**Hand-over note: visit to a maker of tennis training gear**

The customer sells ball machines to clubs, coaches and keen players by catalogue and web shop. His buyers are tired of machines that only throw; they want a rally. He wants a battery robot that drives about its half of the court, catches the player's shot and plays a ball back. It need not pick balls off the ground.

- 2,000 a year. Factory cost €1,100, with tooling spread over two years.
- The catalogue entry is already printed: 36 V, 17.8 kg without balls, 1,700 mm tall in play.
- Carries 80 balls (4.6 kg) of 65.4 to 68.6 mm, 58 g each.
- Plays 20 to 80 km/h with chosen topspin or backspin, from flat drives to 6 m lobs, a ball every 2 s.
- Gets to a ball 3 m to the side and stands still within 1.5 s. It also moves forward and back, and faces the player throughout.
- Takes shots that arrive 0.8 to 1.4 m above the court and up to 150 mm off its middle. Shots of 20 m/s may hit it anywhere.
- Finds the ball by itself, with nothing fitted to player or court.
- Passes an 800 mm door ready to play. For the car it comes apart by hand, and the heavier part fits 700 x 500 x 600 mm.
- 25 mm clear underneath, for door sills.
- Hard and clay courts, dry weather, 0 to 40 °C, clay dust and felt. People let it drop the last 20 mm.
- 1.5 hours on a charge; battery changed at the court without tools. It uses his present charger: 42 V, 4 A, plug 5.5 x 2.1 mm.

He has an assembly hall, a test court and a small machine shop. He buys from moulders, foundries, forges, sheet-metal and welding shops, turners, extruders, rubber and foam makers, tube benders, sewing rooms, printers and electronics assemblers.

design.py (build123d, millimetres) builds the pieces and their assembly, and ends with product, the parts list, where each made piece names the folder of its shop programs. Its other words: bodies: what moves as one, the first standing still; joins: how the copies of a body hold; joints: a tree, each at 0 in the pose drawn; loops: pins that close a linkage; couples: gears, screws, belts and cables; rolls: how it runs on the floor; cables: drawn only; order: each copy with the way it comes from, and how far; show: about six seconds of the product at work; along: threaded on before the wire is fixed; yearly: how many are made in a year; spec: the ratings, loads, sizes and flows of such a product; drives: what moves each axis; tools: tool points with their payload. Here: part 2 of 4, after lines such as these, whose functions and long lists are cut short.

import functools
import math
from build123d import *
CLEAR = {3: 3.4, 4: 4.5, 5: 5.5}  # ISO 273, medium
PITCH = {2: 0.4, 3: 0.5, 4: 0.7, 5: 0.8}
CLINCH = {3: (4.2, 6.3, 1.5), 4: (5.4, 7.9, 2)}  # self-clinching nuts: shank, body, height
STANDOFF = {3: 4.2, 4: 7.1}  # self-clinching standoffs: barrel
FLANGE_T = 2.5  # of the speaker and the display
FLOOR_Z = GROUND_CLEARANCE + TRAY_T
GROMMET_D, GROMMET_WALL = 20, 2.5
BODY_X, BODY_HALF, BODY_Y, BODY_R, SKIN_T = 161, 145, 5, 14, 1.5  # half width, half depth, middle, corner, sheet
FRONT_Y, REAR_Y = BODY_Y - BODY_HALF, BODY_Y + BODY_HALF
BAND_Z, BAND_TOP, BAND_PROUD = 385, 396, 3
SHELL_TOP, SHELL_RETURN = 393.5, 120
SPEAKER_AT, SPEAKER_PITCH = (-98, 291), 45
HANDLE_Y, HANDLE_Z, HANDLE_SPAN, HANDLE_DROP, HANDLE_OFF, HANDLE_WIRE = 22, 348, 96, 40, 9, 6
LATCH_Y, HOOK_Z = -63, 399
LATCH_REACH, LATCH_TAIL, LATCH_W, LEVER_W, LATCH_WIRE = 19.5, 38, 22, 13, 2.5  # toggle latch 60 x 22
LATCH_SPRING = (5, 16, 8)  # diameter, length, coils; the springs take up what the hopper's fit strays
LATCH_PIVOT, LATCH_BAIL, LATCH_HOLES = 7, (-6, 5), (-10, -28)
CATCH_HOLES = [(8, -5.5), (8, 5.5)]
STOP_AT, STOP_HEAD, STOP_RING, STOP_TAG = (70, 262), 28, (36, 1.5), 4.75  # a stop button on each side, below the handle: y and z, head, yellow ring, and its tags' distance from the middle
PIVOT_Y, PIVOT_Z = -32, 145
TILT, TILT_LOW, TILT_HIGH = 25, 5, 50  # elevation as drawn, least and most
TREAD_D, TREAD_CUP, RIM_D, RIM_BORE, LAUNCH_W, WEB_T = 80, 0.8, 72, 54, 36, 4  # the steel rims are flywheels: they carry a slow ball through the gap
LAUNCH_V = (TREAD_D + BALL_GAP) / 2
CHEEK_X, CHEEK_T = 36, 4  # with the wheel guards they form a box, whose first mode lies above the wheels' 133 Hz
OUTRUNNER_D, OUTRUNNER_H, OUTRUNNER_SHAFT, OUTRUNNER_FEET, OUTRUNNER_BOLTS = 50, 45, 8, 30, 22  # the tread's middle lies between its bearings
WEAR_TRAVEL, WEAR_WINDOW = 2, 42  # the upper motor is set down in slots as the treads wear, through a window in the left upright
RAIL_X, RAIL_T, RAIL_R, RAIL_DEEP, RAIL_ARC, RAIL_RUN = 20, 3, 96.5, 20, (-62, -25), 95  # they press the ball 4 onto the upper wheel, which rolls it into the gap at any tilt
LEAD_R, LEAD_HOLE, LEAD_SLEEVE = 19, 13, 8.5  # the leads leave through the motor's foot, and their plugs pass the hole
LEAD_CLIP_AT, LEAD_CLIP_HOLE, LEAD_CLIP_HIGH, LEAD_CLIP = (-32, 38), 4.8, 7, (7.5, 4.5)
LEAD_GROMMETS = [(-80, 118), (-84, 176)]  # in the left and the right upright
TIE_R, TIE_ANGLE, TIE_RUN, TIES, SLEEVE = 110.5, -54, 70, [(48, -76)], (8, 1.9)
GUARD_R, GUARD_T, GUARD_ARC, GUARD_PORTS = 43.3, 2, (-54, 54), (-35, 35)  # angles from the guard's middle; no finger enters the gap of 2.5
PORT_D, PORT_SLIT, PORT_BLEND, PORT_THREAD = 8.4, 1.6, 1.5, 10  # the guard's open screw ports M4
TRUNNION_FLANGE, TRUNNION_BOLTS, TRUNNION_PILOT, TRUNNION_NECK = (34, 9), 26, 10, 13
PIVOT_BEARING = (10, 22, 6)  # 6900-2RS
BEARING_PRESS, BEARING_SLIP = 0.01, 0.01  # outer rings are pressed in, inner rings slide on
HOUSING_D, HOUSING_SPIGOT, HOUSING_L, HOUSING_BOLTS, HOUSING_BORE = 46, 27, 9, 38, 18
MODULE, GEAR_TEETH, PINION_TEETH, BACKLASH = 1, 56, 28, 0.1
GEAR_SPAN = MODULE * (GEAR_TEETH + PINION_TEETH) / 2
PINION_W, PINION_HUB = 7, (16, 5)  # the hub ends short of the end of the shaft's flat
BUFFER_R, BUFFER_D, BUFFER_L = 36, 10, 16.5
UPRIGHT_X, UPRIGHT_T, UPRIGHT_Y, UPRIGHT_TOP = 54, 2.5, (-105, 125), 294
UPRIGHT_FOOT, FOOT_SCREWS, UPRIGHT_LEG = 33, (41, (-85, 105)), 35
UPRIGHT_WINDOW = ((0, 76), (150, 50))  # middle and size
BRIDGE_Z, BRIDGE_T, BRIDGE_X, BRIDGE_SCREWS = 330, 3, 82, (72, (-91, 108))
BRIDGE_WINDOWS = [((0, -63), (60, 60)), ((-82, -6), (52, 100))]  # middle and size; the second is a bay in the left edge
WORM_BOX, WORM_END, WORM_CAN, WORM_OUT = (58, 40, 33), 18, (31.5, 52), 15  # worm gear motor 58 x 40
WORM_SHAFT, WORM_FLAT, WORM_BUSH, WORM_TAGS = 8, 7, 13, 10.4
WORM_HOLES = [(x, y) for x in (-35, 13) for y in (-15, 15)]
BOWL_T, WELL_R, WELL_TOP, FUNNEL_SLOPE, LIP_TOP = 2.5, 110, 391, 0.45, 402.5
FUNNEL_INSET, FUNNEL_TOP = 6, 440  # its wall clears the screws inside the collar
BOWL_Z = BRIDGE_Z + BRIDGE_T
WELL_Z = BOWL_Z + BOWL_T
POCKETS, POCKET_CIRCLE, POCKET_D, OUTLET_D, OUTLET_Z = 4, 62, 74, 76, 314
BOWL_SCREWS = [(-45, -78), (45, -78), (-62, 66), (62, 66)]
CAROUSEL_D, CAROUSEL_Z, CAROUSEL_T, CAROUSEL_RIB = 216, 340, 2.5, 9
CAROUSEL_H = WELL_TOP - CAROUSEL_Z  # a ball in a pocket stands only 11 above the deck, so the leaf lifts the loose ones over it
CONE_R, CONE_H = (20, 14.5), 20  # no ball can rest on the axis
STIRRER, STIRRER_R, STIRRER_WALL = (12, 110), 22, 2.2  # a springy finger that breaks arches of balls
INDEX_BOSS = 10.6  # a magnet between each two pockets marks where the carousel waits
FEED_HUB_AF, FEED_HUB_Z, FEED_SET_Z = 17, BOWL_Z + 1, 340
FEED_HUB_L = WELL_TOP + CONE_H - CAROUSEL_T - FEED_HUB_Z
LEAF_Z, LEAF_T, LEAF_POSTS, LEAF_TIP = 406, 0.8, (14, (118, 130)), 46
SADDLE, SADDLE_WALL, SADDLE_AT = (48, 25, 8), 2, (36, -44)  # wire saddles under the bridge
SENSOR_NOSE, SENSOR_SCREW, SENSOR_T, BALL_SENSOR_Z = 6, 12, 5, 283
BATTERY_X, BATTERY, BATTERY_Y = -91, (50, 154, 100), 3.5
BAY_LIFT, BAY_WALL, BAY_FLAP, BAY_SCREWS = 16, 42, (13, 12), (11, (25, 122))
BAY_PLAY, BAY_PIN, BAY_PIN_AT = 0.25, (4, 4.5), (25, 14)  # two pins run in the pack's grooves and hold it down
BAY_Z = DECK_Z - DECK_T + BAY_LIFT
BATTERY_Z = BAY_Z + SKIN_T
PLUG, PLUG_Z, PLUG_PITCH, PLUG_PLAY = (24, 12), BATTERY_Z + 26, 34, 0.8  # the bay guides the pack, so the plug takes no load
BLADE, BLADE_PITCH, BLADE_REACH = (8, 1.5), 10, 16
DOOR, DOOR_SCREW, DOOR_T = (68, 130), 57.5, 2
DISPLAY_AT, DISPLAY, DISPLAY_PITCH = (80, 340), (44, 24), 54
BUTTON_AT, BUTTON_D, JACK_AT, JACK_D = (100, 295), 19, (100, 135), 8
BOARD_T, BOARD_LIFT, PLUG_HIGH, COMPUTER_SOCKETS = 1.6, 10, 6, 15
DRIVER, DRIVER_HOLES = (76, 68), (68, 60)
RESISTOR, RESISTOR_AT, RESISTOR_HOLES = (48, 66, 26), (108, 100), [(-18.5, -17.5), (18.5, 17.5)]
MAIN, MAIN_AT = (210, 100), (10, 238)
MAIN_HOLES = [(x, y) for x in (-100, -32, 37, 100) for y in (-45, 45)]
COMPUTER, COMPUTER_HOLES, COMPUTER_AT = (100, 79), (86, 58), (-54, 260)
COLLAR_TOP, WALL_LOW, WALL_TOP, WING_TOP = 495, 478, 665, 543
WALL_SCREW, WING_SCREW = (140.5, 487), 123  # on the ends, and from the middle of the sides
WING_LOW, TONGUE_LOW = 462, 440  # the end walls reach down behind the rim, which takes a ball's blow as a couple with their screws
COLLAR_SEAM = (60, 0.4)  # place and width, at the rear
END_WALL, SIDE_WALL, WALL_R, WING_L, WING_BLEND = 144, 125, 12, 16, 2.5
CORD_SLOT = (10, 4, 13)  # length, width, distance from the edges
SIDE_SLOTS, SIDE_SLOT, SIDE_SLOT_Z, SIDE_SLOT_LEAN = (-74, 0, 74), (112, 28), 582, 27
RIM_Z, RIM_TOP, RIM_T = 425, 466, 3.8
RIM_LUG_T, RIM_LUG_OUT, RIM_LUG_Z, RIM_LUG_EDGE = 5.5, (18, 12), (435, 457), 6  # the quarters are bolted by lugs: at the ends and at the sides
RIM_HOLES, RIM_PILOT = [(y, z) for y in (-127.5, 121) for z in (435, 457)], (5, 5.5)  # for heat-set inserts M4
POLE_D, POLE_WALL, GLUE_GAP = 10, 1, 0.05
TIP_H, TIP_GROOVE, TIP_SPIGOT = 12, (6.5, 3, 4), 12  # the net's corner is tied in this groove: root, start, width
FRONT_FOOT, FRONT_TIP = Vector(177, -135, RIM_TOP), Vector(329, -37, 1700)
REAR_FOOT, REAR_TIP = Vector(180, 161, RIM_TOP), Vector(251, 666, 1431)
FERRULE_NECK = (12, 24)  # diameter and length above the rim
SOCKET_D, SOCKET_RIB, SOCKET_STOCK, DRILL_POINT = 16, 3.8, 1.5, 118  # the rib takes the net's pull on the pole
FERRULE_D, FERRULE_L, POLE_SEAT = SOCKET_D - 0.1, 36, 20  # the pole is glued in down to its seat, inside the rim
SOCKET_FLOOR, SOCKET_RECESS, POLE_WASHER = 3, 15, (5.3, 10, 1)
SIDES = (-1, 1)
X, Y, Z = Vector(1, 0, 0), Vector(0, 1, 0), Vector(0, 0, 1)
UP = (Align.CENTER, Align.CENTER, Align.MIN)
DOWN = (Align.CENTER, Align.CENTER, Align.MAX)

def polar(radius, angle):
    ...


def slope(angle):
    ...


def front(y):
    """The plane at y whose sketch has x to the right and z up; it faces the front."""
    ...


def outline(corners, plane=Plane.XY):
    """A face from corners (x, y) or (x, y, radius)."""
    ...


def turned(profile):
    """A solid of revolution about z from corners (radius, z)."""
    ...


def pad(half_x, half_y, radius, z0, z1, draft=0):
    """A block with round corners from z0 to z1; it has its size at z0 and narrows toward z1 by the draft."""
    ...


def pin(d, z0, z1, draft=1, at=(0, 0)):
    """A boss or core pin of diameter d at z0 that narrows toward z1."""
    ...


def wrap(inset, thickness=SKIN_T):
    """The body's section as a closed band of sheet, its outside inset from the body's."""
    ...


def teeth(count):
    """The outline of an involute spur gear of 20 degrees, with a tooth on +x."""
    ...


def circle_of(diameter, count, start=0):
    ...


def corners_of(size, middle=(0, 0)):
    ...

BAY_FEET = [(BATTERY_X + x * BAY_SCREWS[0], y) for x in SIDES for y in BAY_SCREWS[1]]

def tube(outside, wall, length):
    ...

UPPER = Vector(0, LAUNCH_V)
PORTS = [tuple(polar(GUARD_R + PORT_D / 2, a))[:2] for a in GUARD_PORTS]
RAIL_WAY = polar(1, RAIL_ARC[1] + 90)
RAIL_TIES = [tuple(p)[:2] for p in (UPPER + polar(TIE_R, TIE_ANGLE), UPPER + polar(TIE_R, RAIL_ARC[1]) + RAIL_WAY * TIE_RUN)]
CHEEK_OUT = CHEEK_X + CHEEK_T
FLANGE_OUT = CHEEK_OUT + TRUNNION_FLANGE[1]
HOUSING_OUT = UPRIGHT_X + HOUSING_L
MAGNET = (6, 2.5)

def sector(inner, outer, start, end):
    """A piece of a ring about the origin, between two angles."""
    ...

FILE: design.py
def make_rail():
    start, end = RAIL_ARC
    with BuildPart() as rail:
        with BuildSketch() as blade:
            with BuildLine():
                tips = []
                for r in (RAIL_R, RAIL_R + RAIL_DEEP):
                    arc = CenterArc(UPPER, r, start, end - start)
                    tips.append(Line(arc @ 1, arc @ 1 + RAIL_WAY * RAIL_RUN) @ 1)
                Line(*tips)
                Line(UPPER + polar(RAIL_R, start), UPPER + polar(RAIL_R + RAIL_DEEP, start))
            make_face()
            by_height = blade.vertices().sort_by(Axis.Y)
            fillet(by_height[:2] + by_height[-2:], 4)
            with Locations(RAIL_TIES):
                Circle(CLEAR[4] / 2, mode=Mode.SUBTRACT)
        extrude(amount=RAIL_T, dir=(0, 0, 1))
    return rail.part


def guard_section():
    """An arc round the wheel, with two screw ports on its back."""
    back = GUARD_R + GUARD_T
    with BuildSketch() as section:
        with Locations(PORTS):
            Circle(PORT_D / 2)
        add(sector(GUARD_R, back, *GUARD_ARC))
        on_back = [v for v in section.vertices() if abs(Vector(v).length - back) < 0.01]
        fillet([v for v in on_back if any((Vector(v) - port).length < PORT_D for port in PORTS)], PORT_BLEND)
        for port, angle in zip(PORTS, GUARD_PORTS):
            with Locations(port):
                Circle((4 - PITCH[4]) / 2, mode=Mode.SUBTRACT)
                Rectangle(PORT_D, PORT_SLIT, rotation=angle, align=(Align.MIN, Align.CENTER), mode=Mode.SUBTRACT)
        fillet(section.vertices().sort_by(Axis.X)[:4], 0.6)
    return section.sketch


def make_wheel_guard():
    """An extruded section, screwed between the cheeks close to the motor's foot."""
    with BuildPart() as guard:
        extrude(guard_section(), CHEEK_X, both=True)
        with Locations([(*port, end * CHEEK_X) for port in PORTS for end in SIDES]):
            Cylinder(4 / 2, 2 * PORT_THREAD, mode=Mode.SUBTRACT)
    return guard.part


def make_short_sleeve():
    return tube(*SLEEVE, CHEEK_X - RAIL_X - RAIL_T)


def make_middle_sleeve():
    return tube(*SLEEVE, 2 * RAIL_X)


def make_long_sleeve():
    return tube(*SLEEVE, 2 * CHEEK_X)


SEAT_Z = OUTRUNNER_H - CHEEK_X  # the motor's seat, from the wheel's middle


def make_launch_wheel():
    half, rim, inside, bore = LAUNCH_W / 2, RIM_D / 2, RIM_BORE / 2, OUTRUNNER_SHAFT / 2
    with BuildPart() as wheel:
        add(turned([(bore, SEAT_Z), (inside, SEAT_Z), (inside, 0.5 - half), (inside + 0.5, -half), (rim, -half), (rim, half), (inside + 0.5, half), (inside, half - 0.5), (inside, SEAT_Z + WEB_T), (bore, SEAT_Z + WEB_T)]))
        with Locations(circle_of(OUTRUNNER_BOLTS, 4)):
            Hole(CLEAR[3] / 2)
    return wheel.part


def tread(bore):
    half, edge = LAUNCH_W / 2, TREAD_D / 2 + TREAD_CUP
    with BuildPart() as tyre:
        with BuildSketch(Plane.XZ):
            with BuildLine():
                ThreePointArc((edge, -half), (TREAD_D / 2, 0), (edge, half))
                Polyline((edge, half), (bore / 2, half), (bore / 2, -half), (edge, -half))
            make_face()
            fillet([v for v in vertices() if v.X > TREAD_D / 2], 1.5)
        revolve(axis=Axis.Z)
    return tyre.part


def make_tread():
    return tread(RIM_D)


STATOR_FOOT, ROTOR_END = 8, 7.5


def make_launch_stator():
    r = OUTRUNNER_D / 2
    with BuildPart() as stator:
        with BuildSketch(Plane.XY.offset(-CHEEK_X)):
            Circle(r - 0.5)
            with Locations(circle_of(OUTRUNNER_FEET, 4, 45)):
                Circle(4 / 2, mode=Mode.SUBTRACT)
        extrude(amount=STATOR_FOOT)
        with Locations((0, 0, STATOR_FOOT - CHEEK_X)):
            Cylinder(12.5, OUTRUNNER_H - STATOR_FOOT - ROTOR_END - 0.5, align=UP)  # bearing tube
        with BuildSketch(Plane.XY.offset(STATOR_FOOT + 3 - CHEEK_X)):  # twelve wound teeth
            Circle(r - 3.5)
            with PolarLocations(r - 4, 12):
                Rectangle(14, 2, mode=Mode.SUBTRACT)
        extrude(amount=OUTRUNNER_H - STATOR_FOOT - ROTOR_END - 6)
        Hole(OUTRUNNER_SHAFT / 2 + 0.05)
        with Locations((-LEAD_R, 0, -CHEEK_X)):  # the leads' moulded sleeve
            Cylinder(LEAD_SLEEVE / 2, CHEEK_T / 2, align=DOWN)
    return stator.part


def make_launch_rotor():
    r, low, shaft, under = OUTRUNNER_D / 2, STATOR_FOOT + 1 - CHEEK_X, OUTRUNNER_SHAFT / 2 - 0.01, SEAT_Z - ROTOR_END
    with BuildPart() as rotor:
        add(turned([(0, 0.5 - CHEEK_X), (shaft, 0.5 - CHEEK_X), (shaft, under), (r - 3.2, under), (r - 3.2, low), (r, low), (r, SEAT_Z - 2), (r - 1, SEAT_Z - 1), (15, SEAT_Z - 1), (15, SEAT_Z),
                    (shaft, SEAT_Z), (shaft, SEAT_Z + WEB_T), (shaft - 0.5, SEAT_Z + WEB_T + 0.5), (0, SEAT_Z + WEB_T + 0.5)]))
        with Locations([(*p, SEAT_Z) for p in circle_of(OUTRUNNER_BOLTS, 4)]):
            Cylinder(3 / 2, ROTOR_END, align=DOWN, mode=Mode.SUBTRACT)
    return rotor.part


def make_lead_clip():
    """Its barbed stem is pushed through the cheek; the leads run through its eye along x."""
    r, (wide, high) = LEAD_CLIP_HOLE / 2, LEAD_CLIP
    with BuildPart() as clip:
        add(turned([(0, LEAD_CLIP_HIGH - high / 2), (r, LEAD_CLIP_HIGH - high / 2), (r, 1), (r + 1.6, 1), (r + 1.6, 0), (r, 0), (r, -CHEEK_T), (r + 0.4, -CHEEK_T), (r - 0.6, -CHEEK_T - 1.8), (0, -CHEEK_T - 1.8)]))
        with BuildSketch(Plane.YZ), Locations((0, LEAD_CLIP_HIGH)):
            SlotOverall(wide + 2, high + 2)
            SlotOverall(wide, high, mode=Mode.SUBTRACT)
        extrude(amount=r + 0.1, both=True)
    return clip.part


def trunnion(flange, pocket=(0, 0)):
    """A pivot pin with its flange; z is the distance from the head's middle."""
    pilot, neck, seat, start = TRUNNION_PILOT / 2, TRUNNION_NECK / 2, (PIVOT_BEARING[0] - BEARING_SLIP) / 2, CHEEK_X + 0.5
    end = [(pocket[0] / 2, HOUSING_OUT), (pocket[0] / 2, HOUSING_OUT - pocket[1])] if pocket[0] else []
    with BuildPart() as pivot:
        add(turned([(0, start), (pilot - 0.5, start), (pilot, start + 0.5), (pilot, CHEEK_OUT), (flange / 2, CHEEK_OUT), (flange / 2, FLANGE_OUT), (neck, FLANGE_OUT), (neck, UPRIGHT_X),
                    (seat, UPRIGHT_X), (seat, HOUSING_OUT - 0.3), (seat - 0.3, HOUSING_OUT), *end, (0, HOUSING_OUT - pocket[1])]))
        with Locations([(*p, FLANGE_OUT) for p in circle_of(TRUNNION_BOLTS, 4, 45)]):
            Hole(CLEAR[3] / 2)
    return pivot.part


def make_trunnion():
    return trunnion(TRUNNION_FLANGE[0], (MAGNET[0] + 0.1, MAGNET[1]))


def make_tilt_gear():
    with BuildPart() as gear:
        add(trunnion(TRUNNION_FLANGE[0]))
        with BuildSketch(Plane.XY.offset(CHEEK_OUT)):
            add(teeth(GEAR_TEETH))
            Circle(TRUNNION_FLANGE[0] / 2 - 1, mode=Mode.SUBTRACT)
        extrude(amount=TRUNNION_FLANGE[1])
    return gear.part


PINION_SET = PINION_W + PINION_HUB[1] / 2


def make_pinion():
    """Its bore has the shaft's flat, which carries the torque and the kick of a spin shot; the set screw holds it along the shaft."""
    with BuildPart() as pinion:
        extrude(teeth(PINION_TEETH), PINION_W, dir=(0, 0, 1))
        Cylinder(PINION_HUB[0] / 2, PINION_W + PINION_HUB[1], align=UP)
        with BuildSketch():
            Circle(WORM_SHAFT / 2)
            with Locations((WORM_FLAT, 0)):
                Rectangle(WORM_SHAFT, WORM_SHAFT, mode=Mode.SUBTRACT)
        extrude(amount=PINION_W + PINION_HUB[1], mode=Mode.SUBTRACT)
        with BuildSketch(Plane.YZ), Locations((0, PINION_SET)):
            Circle(3 / 2)
        extrude(amount=PINION_HUB[0], mode=Mode.SUBTRACT)
    return pinion.part


def make_pivot_housing():
    seat, spigot, outside = (PIVOT_BEARING[1] - BEARING_PRESS) / 2, HOUSING_SPIGOT / 2, HOUSING_D / 2
    face, shoulder = UPRIGHT_X + UPRIGHT_T, UPRIGHT_X + PIVOT_BEARING[2]
    with BuildPart() as housing:
        add(turned([(seat + 0.4, UPRIGHT_X), (spigot - 0.5, UPRIGHT_X), (spigot, UPRIGHT_X + 0.5), (spigot, face), (outside - 0.5, face), (outside, face + 0.5), (outside, HOUSING_OUT - 0.5), (outside - 0.5, HOUSING_OUT),
                    (HOUSING_BORE / 2 + 0.6, HOUSING_OUT), (HOUSING_BORE / 2 + 0.6, shoulder), (seat, shoulder), (seat, UPRIGHT_X + 0.4)]))
        with Locations([(*p, HOUSING_OUT) for p in circle_of(HOUSING_BOLTS, 3, 90)]):
            Hole(CLEAR[3] / 2)
    return housing.part


def make_angle_sensor():
    with BuildPart() as sensor:
        add(turned([(0, HOUSING_OUT + 1.5), (6, HOUSING_OUT + 1.5), (6, HOUSING_OUT), (HOUSING_D / 2, HOUSING_OUT), (HOUSING_D / 2, HOUSING_OUT + 3), (14, HOUSING_OUT + 3), (14, HOUSING_OUT + 9, 1), (0, HOUSING_OUT + 9)]))
        with Locations([(*p, HOUSING_OUT) for p in circle_of(HOUSING_BOLTS, 3, 90)]):
            Hole(CLEAR[3] / 2)
    return sensor.part


# ---------------------------------------------------------------- inner frame and feeder

UPRIGHT_OUT = UPRIGHT_X + UPRIGHT_T
TILT_MOTOR_Y = PIVOT_Y + GEAR_SPAN
BUFFER_AT = tuple(Vector(PIVOT_Y, PIVOT_Z) + polar(BUFFER_R, 180 - (TILT_LOW + TILT_HIGH) / 2))[:2]
WEAR_WINDOW_AT = tuple(Vector(PIVOT_Y, PIVOT_Z) + polar(LAUNCH_V, 90 - TILT_LOW))[:2]
LEAF_HOLES = [(x * LEAF_POSTS[0], y) for x in SIDES for y in LEAF_POSTS[1]]
BALL_SENSOR_AT = (BODY_Y + POCKET_CIRCLE, BALL_SENSOR_Z)


def upright(holes):
    """The right-hand upright with its flanges; holes are (y, z, diameter)."""
    t, (y0, y1) = UPRIGHT_T, UPRIGHT_Y
    with BuildPart() as plate:
        extrude(outline([(UPRIGHT_FOOT, FLOOR_Z), (UPRIGHT_OUT, FLOOR_Z, 2 * t), (UPRIGHT_OUT, BRIDGE_Z - t, t), (BRIDGE_X, BRIDGE_Z - t), (BRIDGE_X, BRIDGE_Z), (UPRIGHT_X, BRIDGE_Z, 2 * t),
                         (UPRIGHT_X, FLOOR_Z + t, t), (UPRIGHT_FOOT, FLOOR_Z + t)], front(y1)), y1 - y0)
        with BuildSketch(Plane.YZ):
            with Locations(((y0 + y1) / 2, BRIDGE_Z)):
                RectangleRounded(y1 - y0 - 2 * UPRIGHT_LEG, 2 * (BRIDGE_Z - UPRIGHT_TOP), 6)
            with Locations((PIVOT_Y, PIVOT_Z)):
                Circle(HOUSING_SPIGOT / 2 + 0.1)
                with Locations(circle_of(HOUSING_BOLTS, 3, 90)):
                    Circle(CLINCH[3][0] / 2)
            for y, z, d in holes:
                with Locations((y, z)):
                    Circle(d / 2)
            with Locations(UPRIGHT_WINDOW[0]):
                RectangleRounded(*UPRIGHT_WINDOW[1], 10)
        extrude(amount=BRIDGE_X, mode=Mode.SUBTRACT)
        with Locations([(FOOT_SCREWS[0], y, FLOOR_Z) for y in FOOT_SCREWS[1]], [(BRIDGE_SCREWS[0], y, BRIDGE_Z - t) for y in BRIDGE_SCREWS[1]]):
            Cylinder(CLINCH[4][0] / 2, t, align=UP, mode=Mode.SUBTRACT)
    return plate.part


def make_right_upright():
    return upright([(*LEAD_GROMMETS[1], GROMMET_D), (TILT_MOTOR_Y, PIVOT_Z, WORM_BUSH + 0.2), *[(TILT_MOTOR_Y - x, PIVOT_Z + y, CLEAR[4]) for x, y in WORM_HOLES], *[(MAIN_AT[0] + x, MAIN_AT[1] + y, STANDOFF[3]) for x, y in MAIN_HOLES]])


def make_left_upright():
    y, z = BALL_SENSOR_AT
    with BuildPart() as plate:
        add(mirror(upright([(*LEAD_GROMMETS[0], GROMMET_D), (*WEAR_WINDOW_AT, WEAR_WINDOW), (*BUFFER_AT, CLINCH[4][0]), (y, z, SENSOR_NOSE + 0.2), (y + SENSOR_SCREW, z, CLINCH[3][0]), *[(*p, STANDOFF[3]) for p in corners_of(COMPUTER_HOLES, COMPUTER_AT)]]), Plane.YZ, mode=Mode.PRIVATE))
    return plate.part

def make_bridge(drilled=True):
    with BuildPart() as bridge:
        with BuildSketch():
            with Locations((0, sum(UPRIGHT_Y) / 2 - BODY_Y)):
                RectangleRounded(2 * BRIDGE_X, UPRIGHT_Y[1] - UPRIGHT_Y[0], 5)
            Circle(WORM_BUSH / 2 + 0.1, mode=Mode.SUBTRACT)
            with Locations(WORM_HOLES, [(x * BRIDGE_SCREWS[0], y - BODY_Y) for x in SIDES for y in BRIDGE_SCREWS[1]]):
                Circle(CLEAR[4] / 2, mode=Mode.SUBTRACT)
            with Locations(BOWL_SCREWS):
                Circle(CLINCH[4][0] / 2, mode=Mode.SUBTRACT)
            with Locations((0, POCKET_CIRCLE)):
                Circle(OUTLET_D / 2 + BOWL_T + 0.5, mode=Mode.SUBTRACT)
            with Locations((POCKET_CIRCLE, 0)):
                Circle(SENSOR_NOSE / 2 + 0.1, mode=Mode.SUBTRACT)
            if drilled:
                with Locations((POCKET_CIRCLE, -SENSOR_SCREW)):
                    Circle(3 / 2, mode=Mode.SUBTRACT)
            for middle, size in BRIDGE_WINDOWS:
                with Locations(middle):
                    RectangleRounded(*size, 10, mode=Mode.SUBTRACT)
        extrude(amount=BRIDGE_T)
    return bridge.part


def funnel(wall):
    """The bowl's inside as a body of revolution, or with the wall its outside."""
    far = 215
    low = WELL_Z - wall
    knee = WELL_TOP - 0.65 * wall
    top = WELL_R + 1 + wall
    return turned([(0, low), (WELL_R + wall, low, 1 + wall), (top, knee, 5 - wall), (far, knee + (far - top) * FUNNEL_SLOPE), (far, FUNNEL_TOP + 5), (0, FUNNEL_TOP + 5)])


@functools.cache
def bowl_top_room():
    """What the upper half of the mould forms: funnel, well, outlet and the holes."""
    with BuildPart() as room:
        add(funnel(0))
        for at in LEAF_HOLES:
            add(pin(9, WELL_TOP, LEAF_Z, at=at), mode=Mode.SUBTRACT)
            add(pin(2.3, LEAF_Z, LEAF_Z - 11, 0.5, at))
        add(pin(OUTLET_D, WELL_Z, OUTLET_Z, 1, (0, POCKET_CIRCLE)))
        with BuildSketch(Plane.XY.offset(BOWL_Z)):
            Circle(12)
            with Locations(WORM_HOLES):
                Circle(4.3)
            with Locations(*BOWL_SCREWS, (POCKET_CIRCLE, -SENSOR_SCREW)):  # the last clears the tip of the index sensor's screw
                Circle(CLEAR[4] / 2)
        extrude(amount=BOWL_T)
    return room.part


def inset_pad(inset, z0, z1, draft):
    """The body's section, made smaller all round, from z0 to z1."""
    return pad(BODY_X - inset, BODY_HALF - inset, BODY_R - inset, z0, z1, draft)


LIP_INSET = SKIN_T + 0.3


def bowl_hollow(wall=0):
    """What lies inside the band, the lip and the funnel's outer wall; with a wall, up to the middle of these."""
    with BuildPart() as hollow:
        add(inset_pad(-0.4 - wall, BAND_Z, SHELL_TOP + wall, 1))  # it sits on the shell's edge
        add(inset_pad(LIP_INSET + BOWL_T - wall, SHELL_TOP, LIP_TOP - BOWL_T + wall, 2))
        add(inset_pad(FUNNEL_INSET + BOWL_T - wall, LIP_TOP - BOWL_T, FUNNEL_TOP, 2))
    return hollow.part


def make_bowl():
    with BuildPart() as under:
        add(bowl_hollow())
        add(funnel(BOWL_T), mode=Mode.SUBTRACT)
        add([pin(7.6, LEAF_Z, LEAF_Z - 14, at=at) for at in LEAF_HOLES], mode=Mode.SUBTRACT)
    with BuildPart() as bowl:
        add(inset_pad(-BAND_PROUD, BAND_Z, BAND_TOP, 1))
        fillet(bowl.edges().group_by(Axis.Z)[-1], 1)
        add(inset_pad(LIP_INSET, BAND_TOP, LIP_TOP, 2))  # the lip that locates the hopper
        add(inset_pad(FUNNEL_INSET, LIP_TOP, FUNNEL_TOP, 2))
        add(under.part, mode=Mode.SUBTRACT)
        with BuildPart():  # the well
            add(funnel(BOWL_T))
            split(bisect_by=Plane.XY.offset(BAND_Z), keep=Keep.BOTTOM)
        add(pin(OUTLET_D + 2 * BOWL_T, BOWL_Z, OUTLET_Z, 1, (0, POCKET_CIRCLE)))
        add(bowl_top_room(), mode=Mode.SUBTRACT)
    return bowl.part


def make_guard_leaf():
    with BuildPart() as leaf:
        x, y = LEAF_HOLES[-1]
        extrude(outline([(-x - 18, y + 7, 6), (-12, LEAF_TIP, 10), (12, LEAF_TIP, 10), (x + 18, y + 7, 6)]), LEAF_T)
        with Locations(LEAF_HOLES):
            Hole(3.2 / 2)
    return leaf.part


STIRRER_AT = tuple(polar(STIRRER_R, 180 / POCKETS))[:2]
INDEX_MARKS = circle_of(2 * POCKET_CIRCLE, POCKETS, 180 / POCKETS)


def carousel_top_room():
    r = POCKET_D / 2
    with BuildPart() as room:
        with Locations(circle_of(2 * POCKET_CIRCLE, POCKETS)):
            add(turned([(0, 0), (r, 0), (r + 0.6, CAROUSEL_H - 5), (r + 4, CAROUSEL_H), (0, CAROUSEL_H)]))
        add(pin(CLEAR[5], CAROUSEL_H + CONE_H, CAROUSEL_H + CONE_H - CAROUSEL_T, 0))
        add(pin(STIRRER[0] + 2 * GLUE_GAP, CAROUSEL_H, CAROUSEL_H + CONE_H, -0.5, STIRRER_AT))
    return room.part


def make_carousel():
    r, t, h, (foot, crown) = POCKET_D / 2, CAROUSEL_T, CAROUSEL_H, CONE_R
    with BuildPart() as carousel:
        add(turned([(0, h + CONE_H), (crown, h + CONE_H, 2), (foot, h), (CAROUSEL_D / 2 - 0.2, h, 1.5), (CAROUSEL_D / 2, h - 8), (CAROUSEL_D / 2 - 2, h - 8), (CAROUSEL_D / 2 - 2.3, h - t),
                    (foot - 1.7, h - t), (13.7, h + 14.5), (12.7, h + 14.5), (12.1, 5), (0, 5)]))
        with Locations(circle_of(2 * POCKET_CIRCLE, POCKETS)):
            add(turned([(0, 0), (r + t - 0.2, 0), (r + t + 0.4, h - 6), (r + t + 2.8, h - t), (0, h - t)]))
        with BuildSketch(Plane.XY.offset(h)), PolarLocations(60, POCKETS, 180 / POCKETS):  # ribs that stir the balls
            RectangleRounded(84, 2.2, 1)
        extrude(amount=CAROUSEL_RIB, taper=1)
        add(pin(STIRRER[0] + 2 * STIRRER_WALL, h - t, h + CONE_H, 0.6, STIRRER_AT))
        for at in INDEX_MARKS:
            add(pin(INDEX_BOSS, h - t, 0, 0.6, at))
            add(pin(MAGNET[0] + 2 * GLUE_GAP, 0, MAGNET[1], 0, at), mode=Mode.SUBTRACT)
            add(pin(MAGNET[0] - 0.8, MAGNET[1], h - t, 0.5, at), mode=Mode.SUBTRACT)
        with BuildSketch(Plane.XY.offset(h + CONE_H - t)):
            RegularPolygon(FEED_HUB_AF / 2 + 0.1, 6, major_radius=False, rotation=30)
        extrude(amount=t - h - CONE_H, taper=-0.5, mode=Mode.SUBTRACT)
        add(carousel_top_room(), mode=Mode.SUBTRACT)
    return carousel.part


def make_stirrer():
    with BuildPart() as stirrer:
        Cylinder(STIRRER[0] / 2, STIRRER[1], align=UP)
    return stirrer.part


FEED_BORE, FEED_THREAD = 13, 10


def make_feed_hub():
    with BuildPart() as hub:
        with BuildSketch():
            RegularPolygon(FEED_HUB_AF / 2, 6, major_radius=False, rotation=30)
        extrude(amount=FEED_HUB_L)
        Cylinder(WORM_SHAFT / 2, FEED_BORE, align=UP, mode=Mode.SUBTRACT)
        with Locations((0, 0, FEED_HUB_L)):
            Cylinder(5 / 2, FEED_THREAD, align=DOWN, mode=Mode.SUBTRACT)
            Cylinder((5 - PITCH[5]) / 2, FEED_THREAD + 3, align=DOWN, mode=Mode.SUBTRACT)
        with BuildSketch(Plane.YZ), Locations((0, FEED_SET_Z - FEED_HUB_Z)):
            Circle(4 / 2)
        extrude(amount=FEED_HUB_AF, mode=Mode.SUBTRACT)
    return hub.part


WORM_BACK = WORM_END - WORM_BOX[0] - WORM_CAN[1]


def make_worm_gearbox():
    length, width, high = WORM_BOX
    with BuildPart() as gearbox:
        with BuildSketch(), Locations((WORM_END - length / 2, 0)):
            RectangleRounded(length, width, 3)
        extrude(amount=-high)
        with BuildSketch(Plane.XY.offset(-2)), Locations((WORM_END - length / 2, 0)):  # the joint under the cover plate
            RectangleRounded(length, width, 3)
            RectangleRounded(length - 0.8, width - 0.8, 2.6, mode=Mode.SUBTRACT)
        extrude(amount=-0.4, mode=Mode.SUBTRACT)
        Cylinder(WORM_BUSH / 2, 1, align=UP)
        Hole(WORM_SHAFT / 2 + 0.05)
        with Locations(WORM_HOLES):
            Cylinder(4 / 2, 6, align=DOWN, mode=Mode.SUBTRACT)
    return gearbox.part


def make_worm_motor():
    with BuildPart() as motor:
        with Locations(Location((WORM_BACK, 0, -WORM_BOX[2] / 2), (0, 90, 0))):
            Cylinder(WORM_CAN[0] / 2, WORM_CAN[1], align=UP)
            fillet(motor.faces().sort_by(Axis.X)[0].edges(), 1.5)
            Cylinder(0.2 * WORM_CAN[0], 2.4, align=DOWN)  # the rear bearing
    return motor.part


def make_worm_tags():
    with BuildPart() as tags:
        with Locations([(WORM_BACK - 4, s * WORM_TAGS, -WORM_BOX[2] / 2) for s in SIDES]):
            Box(8, 0.5, 2.8)
            Cylinder(0.6, 3, rotation=(90, 0, 0), mode=Mode.SUBTRACT)
    return tags.part


def make_worm_shaft():
    with BuildPart() as shaft:
        with Locations((0, 0, WORM_OUT)):
            Cylinder(WORM_SHAFT / 2, WORM_OUT + WORM_BOX[2], align=DOWN)
        chamfer(shaft.edges().filter_by(GeomType.CIRCLE), 0.4)
        with Locations((WORM_FLAT, 0, WORM_OUT)):
            Box(WORM_SHAFT, WORM_SHAFT, 12, align=DOWN, mode=Mode.SUBTRACT)
    return shaft.part


def make_wire_saddle():
    """It hangs from z = 0; the leads are pushed in through its slit."""
    wide, high, long = SADDLE
    with BuildPart() as saddle:
        with BuildSketch(Plane.YZ):
            with Locations((0, -high / 2 - SADDLE_WALL)):
                RectangleRounded(wide + 2 * SADDLE_WALL, high + 2 * SADDLE_WALL, 3)
                RectangleRounded(wide, high, 1, mode=Mode.SUBTRACT)
            with Locations((wide / 2, -high / 2)):
                Rectangle(3 * SADDLE_WALL, 1, mode=Mode.SUBTRACT)
        extrude(amount=long / 2, both=True)
    return saddle.part


def make_sensor():
    """The case of the ball sensor and the index sensor: its nose looks through the wall at z = 0."""
    with BuildPart() as sensor:
        with BuildSketch(), Locations((SENSOR_SCREW / 2 - 1, 0)):
            RectangleRounded(SENSOR_SCREW + 12, 12, 2)
        extrude(amount=SENSOR_T)
        Cylinder(SENSOR_NOSE / 2, UPRIGHT_T, align=DOWN)
        with Locations((SENSOR_SCREW, 0)):
            Hole(CLEAR[3] / 2)
    return sensor.part


# ---------------------------------------------------------------- battery and electronics

BAY_FRONT = BATTERY_Y - SKIN_T
DOOR_DEEP = BATTERY_Y + BATTERY[1] - REAR_Y - SKIN_T


BAY_HALF = BATTERY[0] / 2 + BAY_PLAY + SKIN_T


def make_battery_bay():
    """About the battery's middle line, with the floor's underside at z = 0. The plug bridges two short flaps of its sides."""
    t, half, start, end, (inner, low) = SKIN_T, BAY_HALF, BAY_FRONT + 10, REAR_Y - 6, BAY_FLAP
    with BuildPart() as bay:
        extrude(outline([(-half, BAY_WALL), (-half, 0, 2 * t), (half, 0, 2 * t), (half, BAY_WALL), (half - t, BAY_WALL), (half - t, t, t), (t - half, t, t), (t - half, BAY_WALL)], front(end)), end - start)
        fillet(bay.edges().filter_by(Axis.X).group_by(Axis.Y)[-1].group_by(Axis.Z)[-1], 6)
        for s in SIDES:
            flap = [(half, start, 0), (half, BAY_FRONT, 2 * t), (inner, BAY_FRONT, 0), (inner, BAY_FRONT + t, 0), (half - t, BAY_FRONT + t, t), (half - t, start, 0)]
            extrude(outline([(s * x, y, r) for x, y, r in flap], Plane.XY.offset(low)), BAY_WALL - low)
        with Locations([(x - BATTERY_X, y, 0) for x, y in BAY_FEET]):
            Cylinder(CLEAR[4] / 2, t, align=UP, mode=Mode.SUBTRACT)
        with BuildSketch(front(BAY_FRONT)), Locations((0, PLUG_Z - BAY_Z)), GridLocations(PLUG_PITCH, 0, 2, 1):
            Circle(CLINCH[3][0] / 2)
        extrude(amount=-t, mode=Mode.SUBTRACT)
        with BuildSketch(Plane.YZ), Locations(BAY_PIN_AT):
            Circle(BAY_PIN[0] / 2)
        extrude(amount=half, both=True, mode=Mode.SUBTRACT)
    return bay.part


def make_bay_pin():
    """The sheet flows into a groove under its head."""
    r, length = BAY_PIN[0] / 2, BAY_PIN[1]
    return turned([(0, -0.5), (r + 1, -0.5), (r + 1, 0), (r, 0), (r, length - 0.5), (r - 0.5, length), (0, length)])


def make_battery():
    width, length, high = BATTERY
    with BuildPart() as pack:
        with BuildSketch(Plane.XZ), Locations((0, high / 2)):
            RectangleRounded(width, high, 4)
        extrude(amount=-length)
        chamfer(pack.faces().sort_by(Axis.Y)[0].outer_wire().edges(), 2)
        Box(2 * BAY_SCREWS[0] + 14, 2 * length, 10, mode=Mode.SUBTRACT)  # it slides on two runners
        with Locations([(s * width / 2, 0, BAY_PIN_AT[1] - SKIN_T) for s in SIDES]):  # grooves for the bay's pins
            Box(2 * BAY_PIN[1] - 2, 2 * length, BAY_PIN[0] + 0.4, mode=Mode.SUBTRACT)
        with Locations((0, 0, PLUG_Z - BATTERY_Z)):
            Box(PLUG[0] + 2 * PLUG_PLAY, 20, PLUG[1] + 2 * PLUG_PLAY, mode=Mode.SUBTRACT)  # blade socket
            Box(PLUG_PITCH + 9, 13, PLUG[1], mode=Mode.SUBTRACT)
            with GridLocations(BLADE_PITCH, 0, 2, 1):  # its sprung contacts lie on the blades
                Box(BLADE[1], 2 * BLADE_REACH, BLADE[0] + 2 * PLUG_PLAY, mode=Mode.SUBTRACT)
        with Locations((0, length, high / 2 + 20), (0, length, high / 2 - 20)):  # finger grips
            Box(width - 14, 24, 22, mode=Mode.SUBTRACT)
    return pack.part


def make_battery_plug():
    """A blade connector: its flange lies on z = 0 and its nose reaches to -z."""
    with BuildPart() as plug:
        with BuildSketch():
            RectangleRounded(PLUG[1] + 2, PLUG_PITCH + 9, 3)
            with GridLocations(0, PLUG_PITCH, 1, 2):
                Circle(CLEAR[3] / 2, mode=Mode.SUBTRACT)
        extrude(amount=3)
        with BuildSketch():
            RectangleRounded(PLUG[1], PLUG[0], 1)
        extrude(amount=10, both=True)
        chamfer(plug.edges().group_by(Axis.Z)[0], 0.8)
        with GridLocations(0, BLADE_PITCH, 1, 2):
            Box(*BLADE, 20, mode=Mode.SUBTRACT)
    return plug.part


def make_plug_blade():
    with BuildPart() as blade:
        with Locations((0, 0, -BLADE_REACH)):
            Box(*BLADE, BLADE_REACH + 10, align=UP)
        chamfer(blade.edges().filter_by(Axis.X).group_by(Axis.Z)[0], 0.5)
    return blade.part


def make_door():
    half_x, half_y = DOOR[0] / 2, DOOR[1] / 2
    with BuildPart() as door:
        add(pad(half_x, half_y, 6, 0, DOOR_T))
        add(pad(BATTERY[0] / 2 + 3, BATTERY[2] / 2 + 3, 7, DOOR_T, DOOR_DEEP + DOOR_T, 2))
        fillet(door.edges().group_by(Axis.Z)[-1], 3)
        fillet(door.faces().filter_by(Plane.XY).sort_by(Axis.Z)[1].inner_wires()[0].edges(), 0.6)
        add(pad(BATTERY[0] / 2 + 1, BATTERY[2] / 2 + 1, 5, 0, DOOR_DEEP, 2), mode=Mode.SUBTRACT)
        fillet(door.faces().filter_by(Plane.XY).sort_by(Axis.Z)[-2].edges(), 1)
        with GridLocations(0, 2 * DOOR_SCREW, 1, 2):
            Hole(CLEAR[3] / 2)
    return door.part


def board(size, holes):
    with BuildPart() as bare:
        with BuildSketch():
            RectangleRounded(*size, 3)
            with Locations(holes):
                Circle(3.2 / 2, mode=Mode.SUBTRACT)
        extrude(amount=BOARD_T)
    return bare.part


def make_driver_board():
    return board(DRIVER, corners_of(DRIVER_HOLES))


def make_main_board():
    return board(MAIN, MAIN_HOLES)


RESISTOR_FOOT, RESISTOR_TAG = 3.5, 11
THERMOSTAT, THERMOSTAT_AT = (4, 20, 8), (RESISTOR[2] / 2, -10, RESISTOR[2] / 2)  # bonded to the housing's side by its maker


def make_brake_resistor():
    wide, long, high = RESISTOR
    with BuildPart() as resistor:
        with BuildSketch():
            RectangleRounded(wide, long, 2)
            with Locations(RESISTOR_HOLES):
                Circle(CLEAR[4] / 2, mode=Mode.SUBTRACT)
        extrude(amount=RESISTOR_FOOT)
        Box(high, long, high, align=UP)
        with Locations((0, 0, high)), GridLocations(4, 0, 6, 1):  # fins
            Box(2, long, 4, align=DOWN, mode=Mode.SUBTRACT)
        with Locations((0, 0, high / 2)):
            Cylinder(1.5, long + 2 * RESISTOR_TAG, rotation=(90, 0, 0))
    return resistor.part


def make_thermostat():
    with BuildPart() as thermostat:
        with BuildSketch(Plane.YZ):
            RectangleRounded(*THERMOSTAT[1:], 1.5)
        extrude(amount=THERMOSTAT[0])
    return thermostat.part


def make_computer():
    with BuildPart() as computer:
        add(board(COMPUTER, corners_of(COMPUTER_HOLES)))
        with Locations((0, 8, BOARD_T)):
            Box(70, 45, 9, align=UP)  # module and heat spreader
            with Locations((0, 0, 9)), GridLocations(0, 4, 1, 11):
                Box(60, 1.2, 10, align=UP)
            with Locations((0, 0, 19)):
                Box(40, 40, 8, align=UP)  # fan
                with Locations((0, 0, 2)):
                    Cylinder(18, 6, align=UP, mode=Mode.SUBTRACT)
                    Cylinder(8, 5, align=UP)
        with Locations((0, -COMPUTER[1] / 2 + 9, BOARD_T)), GridLocations(COMPUTER_SOCKETS, 0, 5, 1):  # keyed sockets
            Box(12, 10, 8, align=UP)
    return computer.part


def make_speaker():
    with BuildPart() as speaker:
        with BuildSketch():
            RectangleRounded(SPEAKER_PITCH + 9, SPEAKER_PITCH + 9, 5)
            with Locations(corners_of((SPEAKER_PITCH,) * 2)):
                Circle(CLEAR[3] / 2, mode=Mode.SUBTRACT)
        extrude(amount=FLANGE_T)
        add(turned([(0, 2.5), (25, 2.5), (16, 16), (20, 16), (20, 28), (0, 28)]))
        add(turned([(0, 0), (23.5, 0), (8, 9), (0, 7)]), mode=Mode.SUBTRACT)
    return speaker.part


def make_display():
    with BuildPart() as display:
        with BuildSketch():
            RectangleRounded(DISPLAY_PITCH + 9, DISPLAY[1] + 6, 3)
            with GridLocations(DISPLAY_PITCH, 0, 2, 1):
                Circle(CLEAR[3] / 2, mode=Mode.SUBTRACT)
        extrude(amount=FLANGE_T)
        with BuildSketch():
            RectangleRounded(*DISPLAY, 1)
        extrude(amount=-10)
        with Locations((0, 0, 2.5)):
            Box(DISPLAY[0] - 6, DISPLAY[1] - 4, 1, mode=Mode.SUBTRACT)
    return display.part


def make_button():
    with BuildPart() as button:
        add(turned([(0, 2.3), (7.2, 2.3), (7.2, 1.5), (7.5, 1.5), (7.5, 2), (10.2, 2), (11, 1.2), (11, 0), (BUTTON_D / 2, 0), (BUTTON_D / 2, -16), (8.5, -16), (8.5, -30), (0, -30)]))
        with Locations((0, 0, -30)), GridLocations(4.75, 0, 3, 1):
            Box(0.5, 2.8, 7, align=DOWN)
    return button.part


def make_stop_button():
    """Pushed in, it latches and breaks its contact; a turn lets it out again."""
    r, head, seat = BUTTON_D / 2, STOP_HEAD / 2, STOP_RING[1]
    with BuildPart() as button:
        add(turned([(0, 20), (head, 20, 2), (head, 13), (8, 11), (8, 4), (12, 4), (12, seat), (r, seat), (r, -16), (8.5, -16), (8.5, -30), (0, -30)]))
        with Locations((0, 0, -30)), GridLocations(2 * STOP_TAG, 0, 2, 1):
            Box(0.5, 2.8, 7, align=DOWN)
    return button.part


def make_jack():
    return turned([(0, -7), (2.8, -7), (2.8, 2), (5, 2), (5, 0), (JACK_D / 2, 0), (JACK_D / 2, -8), (3.25, -8), (3.25, -13), (0, -13)])


def make_antenna():
    with BuildPart() as antenna:
        Box(30, 10, 0.5, align=UP)
    return antenna.part


# ---------------------------------------------------------------- handles and latches: z points away from the wall, x up

def make_handle_posts():
    with BuildPart() as posts:
        with GridLocations(0, HANDLE_SPAN, 1, 2):
            add(turned([(2, 0), (7.5, 0), (7.5, 1.5), (6.5, 2), (6.5, HANDLE_OFF + 5, 3), (0, HANDLE_OFF + 5), (0, 5.5), (2, 5.5)]))
            with Locations((0, 0, HANDLE_OFF)):
                with Locations((HANDLE_WIRE / 2, 0, -HANDLE_WIRE / 2)):  # the slot in which the bail swings, and stops
                    Box(14, HANDLE_WIRE + 0.2, 14, align=(Align.MAX, Align.CENTER, Align.MIN), mode=Mode.SUBTRACT)
                Cylinder(1.25, 12, rotation=(90, 0, 0))
    return posts.part


def make_handle_bail():
    half = HANDLE_SPAN / 2
    with BuildPart() as bail:
        with BuildLine() as path:
            FilletPolyline((0, -half, HANDLE_OFF), (-HANDLE_DROP, -half, HANDLE_OFF), (-HANDLE_DROP, half, HANDLE_OFF), (0, half, HANDLE_OFF), radius=9)
        with BuildSketch(Plane((0, -half, HANDLE_OFF), z_dir=(1, 0, 0))):
            Circle(HANDLE_WIRE / 2)
        sweep(path=path.line)
        with Locations([Location((0, y * half, HANDLE_OFF), (90, 0, 0)) for y in SIDES]):
            Cylinder(HANDLE_WIRE / 2 - 0.1, HANDLE_WIRE - 0.2)
            Cylinder(1.3, HANDLE_WIRE + 1, mode=Mode.SUBTRACT)
    return bail.part


def make_handle_grip():
    with BuildPart() as grip:
        with Locations(Location((-HANDLE_DROP, 0, HANDLE_OFF), (90, 0, 0))):
            Cylinder(5.5, HANDLE_SPAN - 20)
            Cylinder(HANDLE_WIRE / 2, HANDLE_SPAN, mode=Mode.SUBTRACT)
    return grip.part


def make_latch_base():
    wide = LEVER_W - 2.3
    with BuildPart() as base:
        extrude(outline([(4.2, -wide / 2), (4.2, wide / 2), (-33, wide / 2, 3), (-33, -wide / 2, 3)]), 1)
        extrude(outline([(-4.2, 0), (4.2, 0), (4.2, LATCH_PIVOT + 4.2, 4.1), (-4.2, LATCH_PIVOT + 4.2, 4.1)], Plane.XZ), wide / 2, both=True)
        with Locations((0, 0, 1)):
            Box(12, wide - 2, 20, align=UP, mode=Mode.SUBTRACT)
        with Locations([(x, 0) for x in LATCH_HOLES]):
            Cylinder(2.5, 3.5, align=UP)
            Hole(3 / 2)
        with Locations((0, 0, LATCH_PIVOT)):
            Cylinder(1.5, LEVER_W + 1.4, rotation=(90, 0, 0))
    return base.part


def make_latch_lever():
    top = LATCH_PIVOT + 5.5
    with BuildPart() as lever:
        extrude(outline([(5.5, top, 5), (-0.7 * LATCH_TAIL, top), (-0.7 * LATCH_TAIL, top - 2), (-8, 2, 3), (5.5, 2, 5)], Plane.XZ), LEVER_W / 2, both=True)
        with Locations((0, 0, top - 1)):
            Box(80, LEVER_W - 2, 20, align=DOWN, mode=Mode.SUBTRACT)
        with Locations((10, 0, top)):
            Box(20, LEVER_W - 2, 4, mode=Mode.SUBTRACT)
        extrude(outline([(-26, top - 1), (-32, top - 1), (-LATCH_TAIL, top + 1), (-LATCH_TAIL, top + 2), (-32, top), (-26, top)], Plane.XZ), LEVER_W / 2, both=True)
        with BuildSketch(Plane.XZ):
            with Locations((0, LATCH_PIVOT)):
                Circle(1.55)
            with Locations(LATCH_BAIL):
                Circle(LATCH_WIRE / 2 + 0.05)
        extrude(amount=LEVER_W, both=True, mode=Mode.SUBTRACT)
    return lever.part


def make_latch_bail():
    """Its legs slide through the lever's pin, against a spring each."""
    (x, z), y, reach, (coil, long, coils) = LATCH_BAIL, (LATCH_W - LATCH_WIRE) / 2, LATCH_REACH + LATCH_WIRE / 2, LATCH_SPRING
    tail, pitch = x - 2 - long, long / coils
    with BuildPart() as bail:
        with BuildLine() as path:
            FilletPolyline((tail - 1, -y, z), (reach, -y, z), (reach, y, z), (tail - 1, y, z), radius=3)
        with BuildSketch(Plane((tail - 1, -y, z), z_dir=(1, 0, 0))):
            Circle(LATCH_WIRE / 2)
        sweep(path=path.line)
        with Locations([(x, s * (y + LEVER_W / 2 - 1) / 2, z) for s in SIDES]):
            Cylinder(LATCH_WIRE / 2 - 0.05, y - LEVER_W / 2 + 1, rotation=(90, 0, 0))
        with Locations([Location((tail, s * y, z), (0, 90, 0)) for s in SIDES]):
            add(turned([(0, 0), *[(coil / 2 - 0.9 * (k % 2 == 0), k * pitch / 2) for k in range(2 * coils + 1)], (0, long)]))
    return bail.part


def make_catch():
    with BuildPart() as catch:
        extrude(outline([(0.2, -10, 1.5), (12.4, -10, 1.5), (12.4, 10, 1.5), (0.2, 10, 1.5)]), 1)
        extrude(outline([(2, 0), (2, 1), (0, 1), (0, 9.4, 2.4), (2.5, 9.4), (2.5, 10.4), (-1, 10.4, 3.4), (-1, 0, 1)], Plane.XZ), 5, both=True)
        with Locations(CATCH_HOLES):
            Cylinder(CLEAR[3] / 2, 2, mode=Mode.SUBTRACT)
    return catch.part


# ---------------------------------------------------------------- hopper, about the body's middle

WALL_HOLES, WALL_MIDDLE = [(s * WALL_SCREW[0], WALL_SCREW[1]) for s in SIDES], [(0, WALL_SCREW[1])]
WING_HOLES = [(s * WING_SCREW, WALL_SCREW[1]) for s in SIDES]  # through side wall, collar and the end wall's wing


def make_collar():
    with BuildPart() as collar:
        extrude(Pos(0, 0, BAND_TOP) * wrap(0), COLLAR_TOP - BAND_TOP)
        with Locations((COLLAR_SEAM[0], BODY_HALF, 0)):
            Box(COLLAR_SEAM[1], 4 * SKIN_T, COLLAR_TOP, align=UP, mode=Mode.SUBTRACT)
        with BuildSketch(Plane.XZ):
            with Locations(WALL_HOLES):
                Circle(CLEAR[4] / 2)
            with Locations(WALL_MIDDLE):
                Circle(CLEAR[3] / 2)
        extrude(amount=BODY_HALF, both=True, mode=Mode.SUBTRACT)
        with BuildSketch(Plane.YZ):
            with Locations(RIM_HOLES + WING_HOLES):
                Circle(CLEAR[4] / 2)
            with Locations([(LATCH_Y - BODY_Y + y, HOOK_Z + x) for x, y in CATCH_HOLES]):
                Circle(CLINCH[3][0] / 2)
        extrude(amount=BODY_X, both=True, mode=Mode.SUBTRACT)
    return collar.part


def cord_slots(half, plane):
    with BuildSketch(plane) as slots:
        for s in SIDES:
            with Locations((s * (half - CORD_SLOT[2]), WALL_TOP - CORD_SLOT[2])):
                SlotOverall(*CORD_SLOT[:2], rotation=-45 * s)
    return slots.sketch


def make_end_wall():
    """The front wall, of sheet that springs back from a ball; its wings reach round the corners inside the collar."""
    face, wing = front(SKIN_T - BODY_HALF), BODY_R + WING_L - BODY_HALF
    with BuildPart() as wall:
        extrude(Pos(0, 0, WING_LOW) * wrap(SKIN_T), WING_TOP - WING_LOW)
        split(bisect_by=front(wing))
        fillet(wall.edges().filter_by(Axis.X).group_by(Axis.Y)[-1], 5)
        for root, edge in ((WING_TOP, WALL_TOP), (WING_LOW, TONGUE_LOW)):
            extrude(outline([(-END_WALL, root), (END_WALL, root), (END_WALL, edge, WALL_R), (-END_WALL, edge, WALL_R)], face), -SKIN_T)
        fillet([e for e in wall.edges().filter_by(Axis.Y) if abs(abs(e.center().X) - END_WALL) < 0.01 and min(abs(e.center().Z - z) for z in (WING_TOP, WING_LOW)) < 0.01], WING_BLEND)
        extrude(cord_slots(END_WALL, face), -SKIN_T, mode=Mode.SUBTRACT)
        with BuildSketch(face):
            with Locations(WALL_HOLES):
                Circle(CLEAR[4] / 2)
            with Locations(WALL_MIDDLE):
                Circle(CLEAR[3] / 2)
        extrude(amount=-SKIN_T, mode=Mode.SUBTRACT)
        with BuildSketch(Plane.YZ), Locations(WING_HOLES[0]):
            Circle(CLEAR[4] / 2)
        extrude(amount=BODY_X, both=True, mode=Mode.SUBTRACT)
    return wall.part


def ear_relief(side):
    """What lies above the edge of a side wall's ear, which falls as it goes round the corner."""
    middle, low = Vector(BODY_X - BODY_R, side * (BODY_HALF - BODY_R)), 2 * WALL_SCREW[1] - WALL_LOW + 12
    sections = []
    for k in range(7):
        way, z = polar(1, side * 15 * k), WING_TOP + (low - WING_TOP) * k / 6
        sections.append(Wire.make_polygon([middle + way * r + Vector(0, 0, h) for r, h in ((BODY_R - 2, z), (BODY_R + 4, z), (BODY_R + 4, WALL_TOP), (BODY_R - 2, WALL_TOP))]))
    return Solid.make_loft(sections)


def make_side_wall():
    """The right wall; its ears reach round the corners outside the collar."""
    face, (x, z), bend = Plane.YZ.offset(BODY_X), WALL_SCREW, BODY_X - BODY_R
    eye = z - WALL_LOW
    with BuildPart() as wall:
        extrude(Pos(0, 0, WALL_LOW) * wrap(-SKIN_T), WING_TOP - WALL_LOW)
        split(bisect_by=Plane.YZ.offset(bend))
        for s in SIDES:
            add(ear_relief(s), mode=Mode.SUBTRACT)
            extrude(outline([(bend, WALL_LOW), (bend, z + eye + 12), (x - eye, z + 3, 5), (x - eye, WALL_LOW, 7)], front(s * BODY_HALF)), -s * SKIN_T)
        extrude(outline([(-SIDE_WALL, WING_TOP), (SIDE_WALL, WING_TOP), (SIDE_WALL, WALL_TOP, WALL_R), (-SIDE_WALL, WALL_TOP, WALL_R)], face), SKIN_T)
        extrude(cord_slots(SIDE_WALL, face), SKIN_T, mode=Mode.SUBTRACT)
        with BuildSketch(face):
            with Locations([(y, SIDE_SLOT_Z) for y in SIDE_SLOTS]):
                SlotOverall(*SIDE_SLOT, rotation=90 + SIDE_SLOT_LEAN)
            with Locations(WING_HOLES):
                Circle(CLEAR[4] / 2)
        extrude(amount=SKIN_T, mode=Mode.SUBTRACT)
        with BuildSketch(Plane.XZ), Locations(WALL_SCREW):
            Circle(CLEAR[4] / 2)
        extrude(amount=BODY_HALF + SKIN_T, both=True, mode=Mode.SUBTRACT)
    return wall.part


def mirrored(point, side=-1):
    return Vector(side * point.X, point.Y, point.Z)


POLES = [(mirrored(foot, s), mirrored(tip, s)) for foot, tip in ((FRONT_FOOT, FRONT_TIP), (REAR_FOOT, REAR_TIP)) for s in SIDES]
POLE_PLANES = [Plane(foot, z_dir=tip - foot) for foot, tip in POLES]  # z = 0 where the pole leaves the rim
# Outlines (x, y, corner radius) of the right-hand corner blocks and their pockets, at the bottom and at the top
CORNER_BLOCKS = [([(132, -143.7, 0), (183, -149.4, 11), (183, -132.8, 8), (163, -113, 0), (150, -113, 0)], [(132, -144.2, 0), (190, -151, 14), (189.5, -128, 10), (163, -111, 0), (150, -111, 0)]),
                 ([(160, 114, 0), (189, 114, 11), (189, 152, 11), (166.5, 152, 8), (166.5, 141.8, 0), (160, 140, 0)], [(160, 113, 0), (192, 113, 12), (192, 175, 13), (165.5, 175, 13), (165.5, 142.4, 0), (160, 141, 0)])]

CORNER_POCKETS = [[([(153, -143.3, 0.6), (162.6, -144.6, 0.8), (160.8, -140, 3), (162.2, -132.8, 0.8)], [(150, -143.5, 0.8), (163.4, -145.4, 0.8), (161.2, -140, 3), (162.8, -131.8, 0.8)]),
                   ([(164.2, -130.4, 0.8), (169, -126.2, 6), (174.4, -124.8, 0.8), (165.2, -119, 1)], [(163.7, -131.4, 0.8), (169, -126.6, 6), (177.4, -124, 0.8), (164.7, -116, 1)])],
                  [([(165.2, 118, 1), (187.2, 118, 7), (187.2, 137, 0.8), (177.2, 123.6, 9.5), (165, 139.4, 0.8)],
                    [(164.7, 117, 1), (188.8, 117, 8), (188.8, 139.9, 0.8), (177.2, 123.6, 10), (164.5, 141.1, 0.8)])]]  # they follow each socket at a wall that bears the load at which its pole bends
SOCKET_SEAT = FERRULE_L + SOCKET_FLOOR
RIM_X, RIM_Y = BODY_X + RIM_T + 0.4, BODY_HALF + RIM_T + 0.4
RIM_SEAM, RIM_DRAFT = 0.05, 0.6
END_BOLT, SIDE_BOLT = (out - RIM_LUG_EDGE + half for out, half in zip(RIM_LUG_OUT, (RIM_Y, RIM_X)))


def lofted(rows, low):
    with BuildPart() as block:
        loft([outline(row, Plane.XY.offset(z)) for row, z in zip(rows, (low, RIM_TOP))], ruled=True)
    return block.part


def rim_pole(rear):
    return POLE_PLANES[2 * rear + 1]


def socket_core(pole):
    """A socket as it is moulded: a slanted cradle on the side of the lean, and on the other an upright hollow with a rib across it. The drill then bores the rib to the ferrule."""
    lean, foot, r = Vector(pole.z_dir.X, pole.z_dir.Y).normalized(), pole.offset(SOCKET_STOCK - FERRULE_L), SOCKET_D / 2 + 0.05
    rate = math.tan(math.acos(pole.z_dir.Z))
    low, high = -r * rate - 0.2, RIM_TOP - foot.origin.Z
    level = lambda z: Plane(foot.origin + Z * z, x_dir=lean, z_dir=Z)
    with BuildPart() as rib:
        for z in (low, high):
            grow, nose = (high - z) * slope(RIM_DRAFT), high * rate - r / pole.z_dir.Z + SOCKET_STOCK
            with BuildSketch(level(z)), Locations((nose + grow, 0)):
                RectangleRounded(4 * r, SOCKET_RIB + 2 * grow, 1, align=(Align.MAX, Align.CENTER))
        loft(ruled=True)
    with BuildPart() as core:
        for z in (low, high):
            wide, back, tip = r + (z - low) * slope(RIM_DRAFT), low * rate - 0.3, z * rate + r / pole.z_dir.Z
            with BuildSketch(level(z)), Locations(((back - wide + tip) / 2, 0)):
                SlotOverall(tip - back + wide, 2 * wide)
        loft(ruled=True)
        split(bisect_by=foot)
        add(rib.part, mode=Mode.SUBTRACT)
    return core.part


def rim_pockets(rear):
    return [socket_core(rim_pole(rear)), *[lofted(rows, RIM_Z + SOCKET_FLOOR) for rows in CORNER_POCKETS[rear]]]


def foot_cone(r):
    """The socket's floor is the drill's point, which centres the ferrule: its height at a radius."""
    return (r - CLEAR[5] / 2) / slope(DRILL_POINT / 2) - FERRULE_L


def rim_quarter(rear, drilled):
    """The right-hand quarter of the rim at the front (0) or the rear (1), with its socket and two lugs."""
    end, pole, reach = SIDES[rear], rim_pole(rear), 110
    fit = 0.05 + (RIM_TOP - RIM_Z) * slope(RIM_DRAFT)
    with BuildPart() as rim:
        with Locations((0, BODY_Y)):
            add(pad(RIM_X, RIM_Y, BODY_R + RIM_X - BODY_X, RIM_TOP, RIM_Z, RIM_DRAFT))
            add(pad(RIM_LUG_T, RIM_Y + RIM_LUG_OUT[0], 2, RIM_TOP, RIM_Z, RIM_DRAFT))
            add(pad(RIM_X + RIM_LUG_OUT[1], RIM_LUG_T, 2, RIM_TOP, RIM_Z, RIM_DRAFT))
        add(lofted(CORNER_BLOCKS[rear], RIM_Z))
        add(Pos(0, BODY_Y) * inset_pad(-fit, RIM_Z, RIM_TOP, RIM_DRAFT), mode=Mode.SUBTRACT)
        add(Pos(reach + RIM_SEAM, BODY_Y + end * (reach + RIM_SEAM)) * pad(reach, reach, 1, RIM_TOP, RIM_Z, RIM_DRAFT), mode=Mode.INTERSECT)
        add(rim_pockets(rear), mode=Mode.SUBTRACT)
        middle = pole.offset(-SOCKET_SEAT - 3).origin
        with BuildPart(mode=Mode.SUBTRACT):  # the seat of the pole screw's washer
            add(pin(SOCKET_RECESS, RIM_Z, RIM_Z + 15, 2, (middle.X, middle.Y)))
            split(bisect_by=pole.offset(-SOCKET_SEAT), keep=Keep.BOTTOM)
        if drilled:
            r = SOCKET_D / 2
            add(pole.location * turned([(0, foot_cone(0)), (r, foot_cone(r)), (r, r), (0, r)]), mode=Mode.SUBTRACT)
            with Locations(pole.offset(-SOCKET_SEAT - 1)):
                Cylinder(CLEAR[5] / 2, SOCKET_FLOOR + 2, align=UP, mode=Mode.SUBTRACT)
            with BuildSketch(Plane.YZ), Locations([(BODY_Y + y, z) for y, z in RIM_HOLES]):
                Circle(RIM_PILOT[0] / 2)
            extrude(amount=BODY_X + RIM_PILOT[1], mode=Mode.SUBTRACT)
            for plane, across in ((Plane.YZ, BODY_Y + end * END_BOLT), (front(BODY_Y), SIDE_BOLT)):
                with Locations(plane), Locations([(across, z) for z in RIM_LUG_Z]):
                    Cylinder(CLEAR[3] / 2, 3 * RIM_LUG_T, rotation=(0, 0, 20), mode=Mode.SUBTRACT)
    return rim.part


def mirror_image(piece):
    with BuildPart() as image:
        add(mirror(piece, Plane.YZ, mode=Mode.PRIVATE))
    return image.part


def make_front_right_rim(drilled=True):
    return rim_quarter(0, drilled)


def make_front_left_rim(drilled=True):
    return mirror_image(rim_quarter(0, drilled))


def make_rear_right_rim(drilled=True):
    return rim_quarter(1, drilled)


def make_rear_left_rim(drilled=True):
    return mirror_image(rim_quarter(1, drilled))


def make_ferrule():
    """A sleeve round the pole's foot: it takes the bending moment into the socket without a notch in the pole."""
    r, bore, (neck, top) = FERRULE_D / 2, POLE_D / 2 + GLUE_GAP, FERRULE_NECK
    return turned([(5 / 2, -FERRULE_L), (CLEAR[5] / 2, -FERRULE_L), (r, foot_cone(r)), (r, -4), (neck / 2, -1), (neck / 2, top - 0.4), (neck / 2 - 0.4, top), (bore, top), (bore, -POLE_SEAT), (5 / 2, -POLE_SEAT)])


def pole_length(foot, tip):
    return round((tip - foot).length) + POLE_SEAT - TIP_H


def make_front_pole():
    return tube(POLE_D, POLE_WALL, pole_length(FRONT_FOOT, FRONT_TIP))
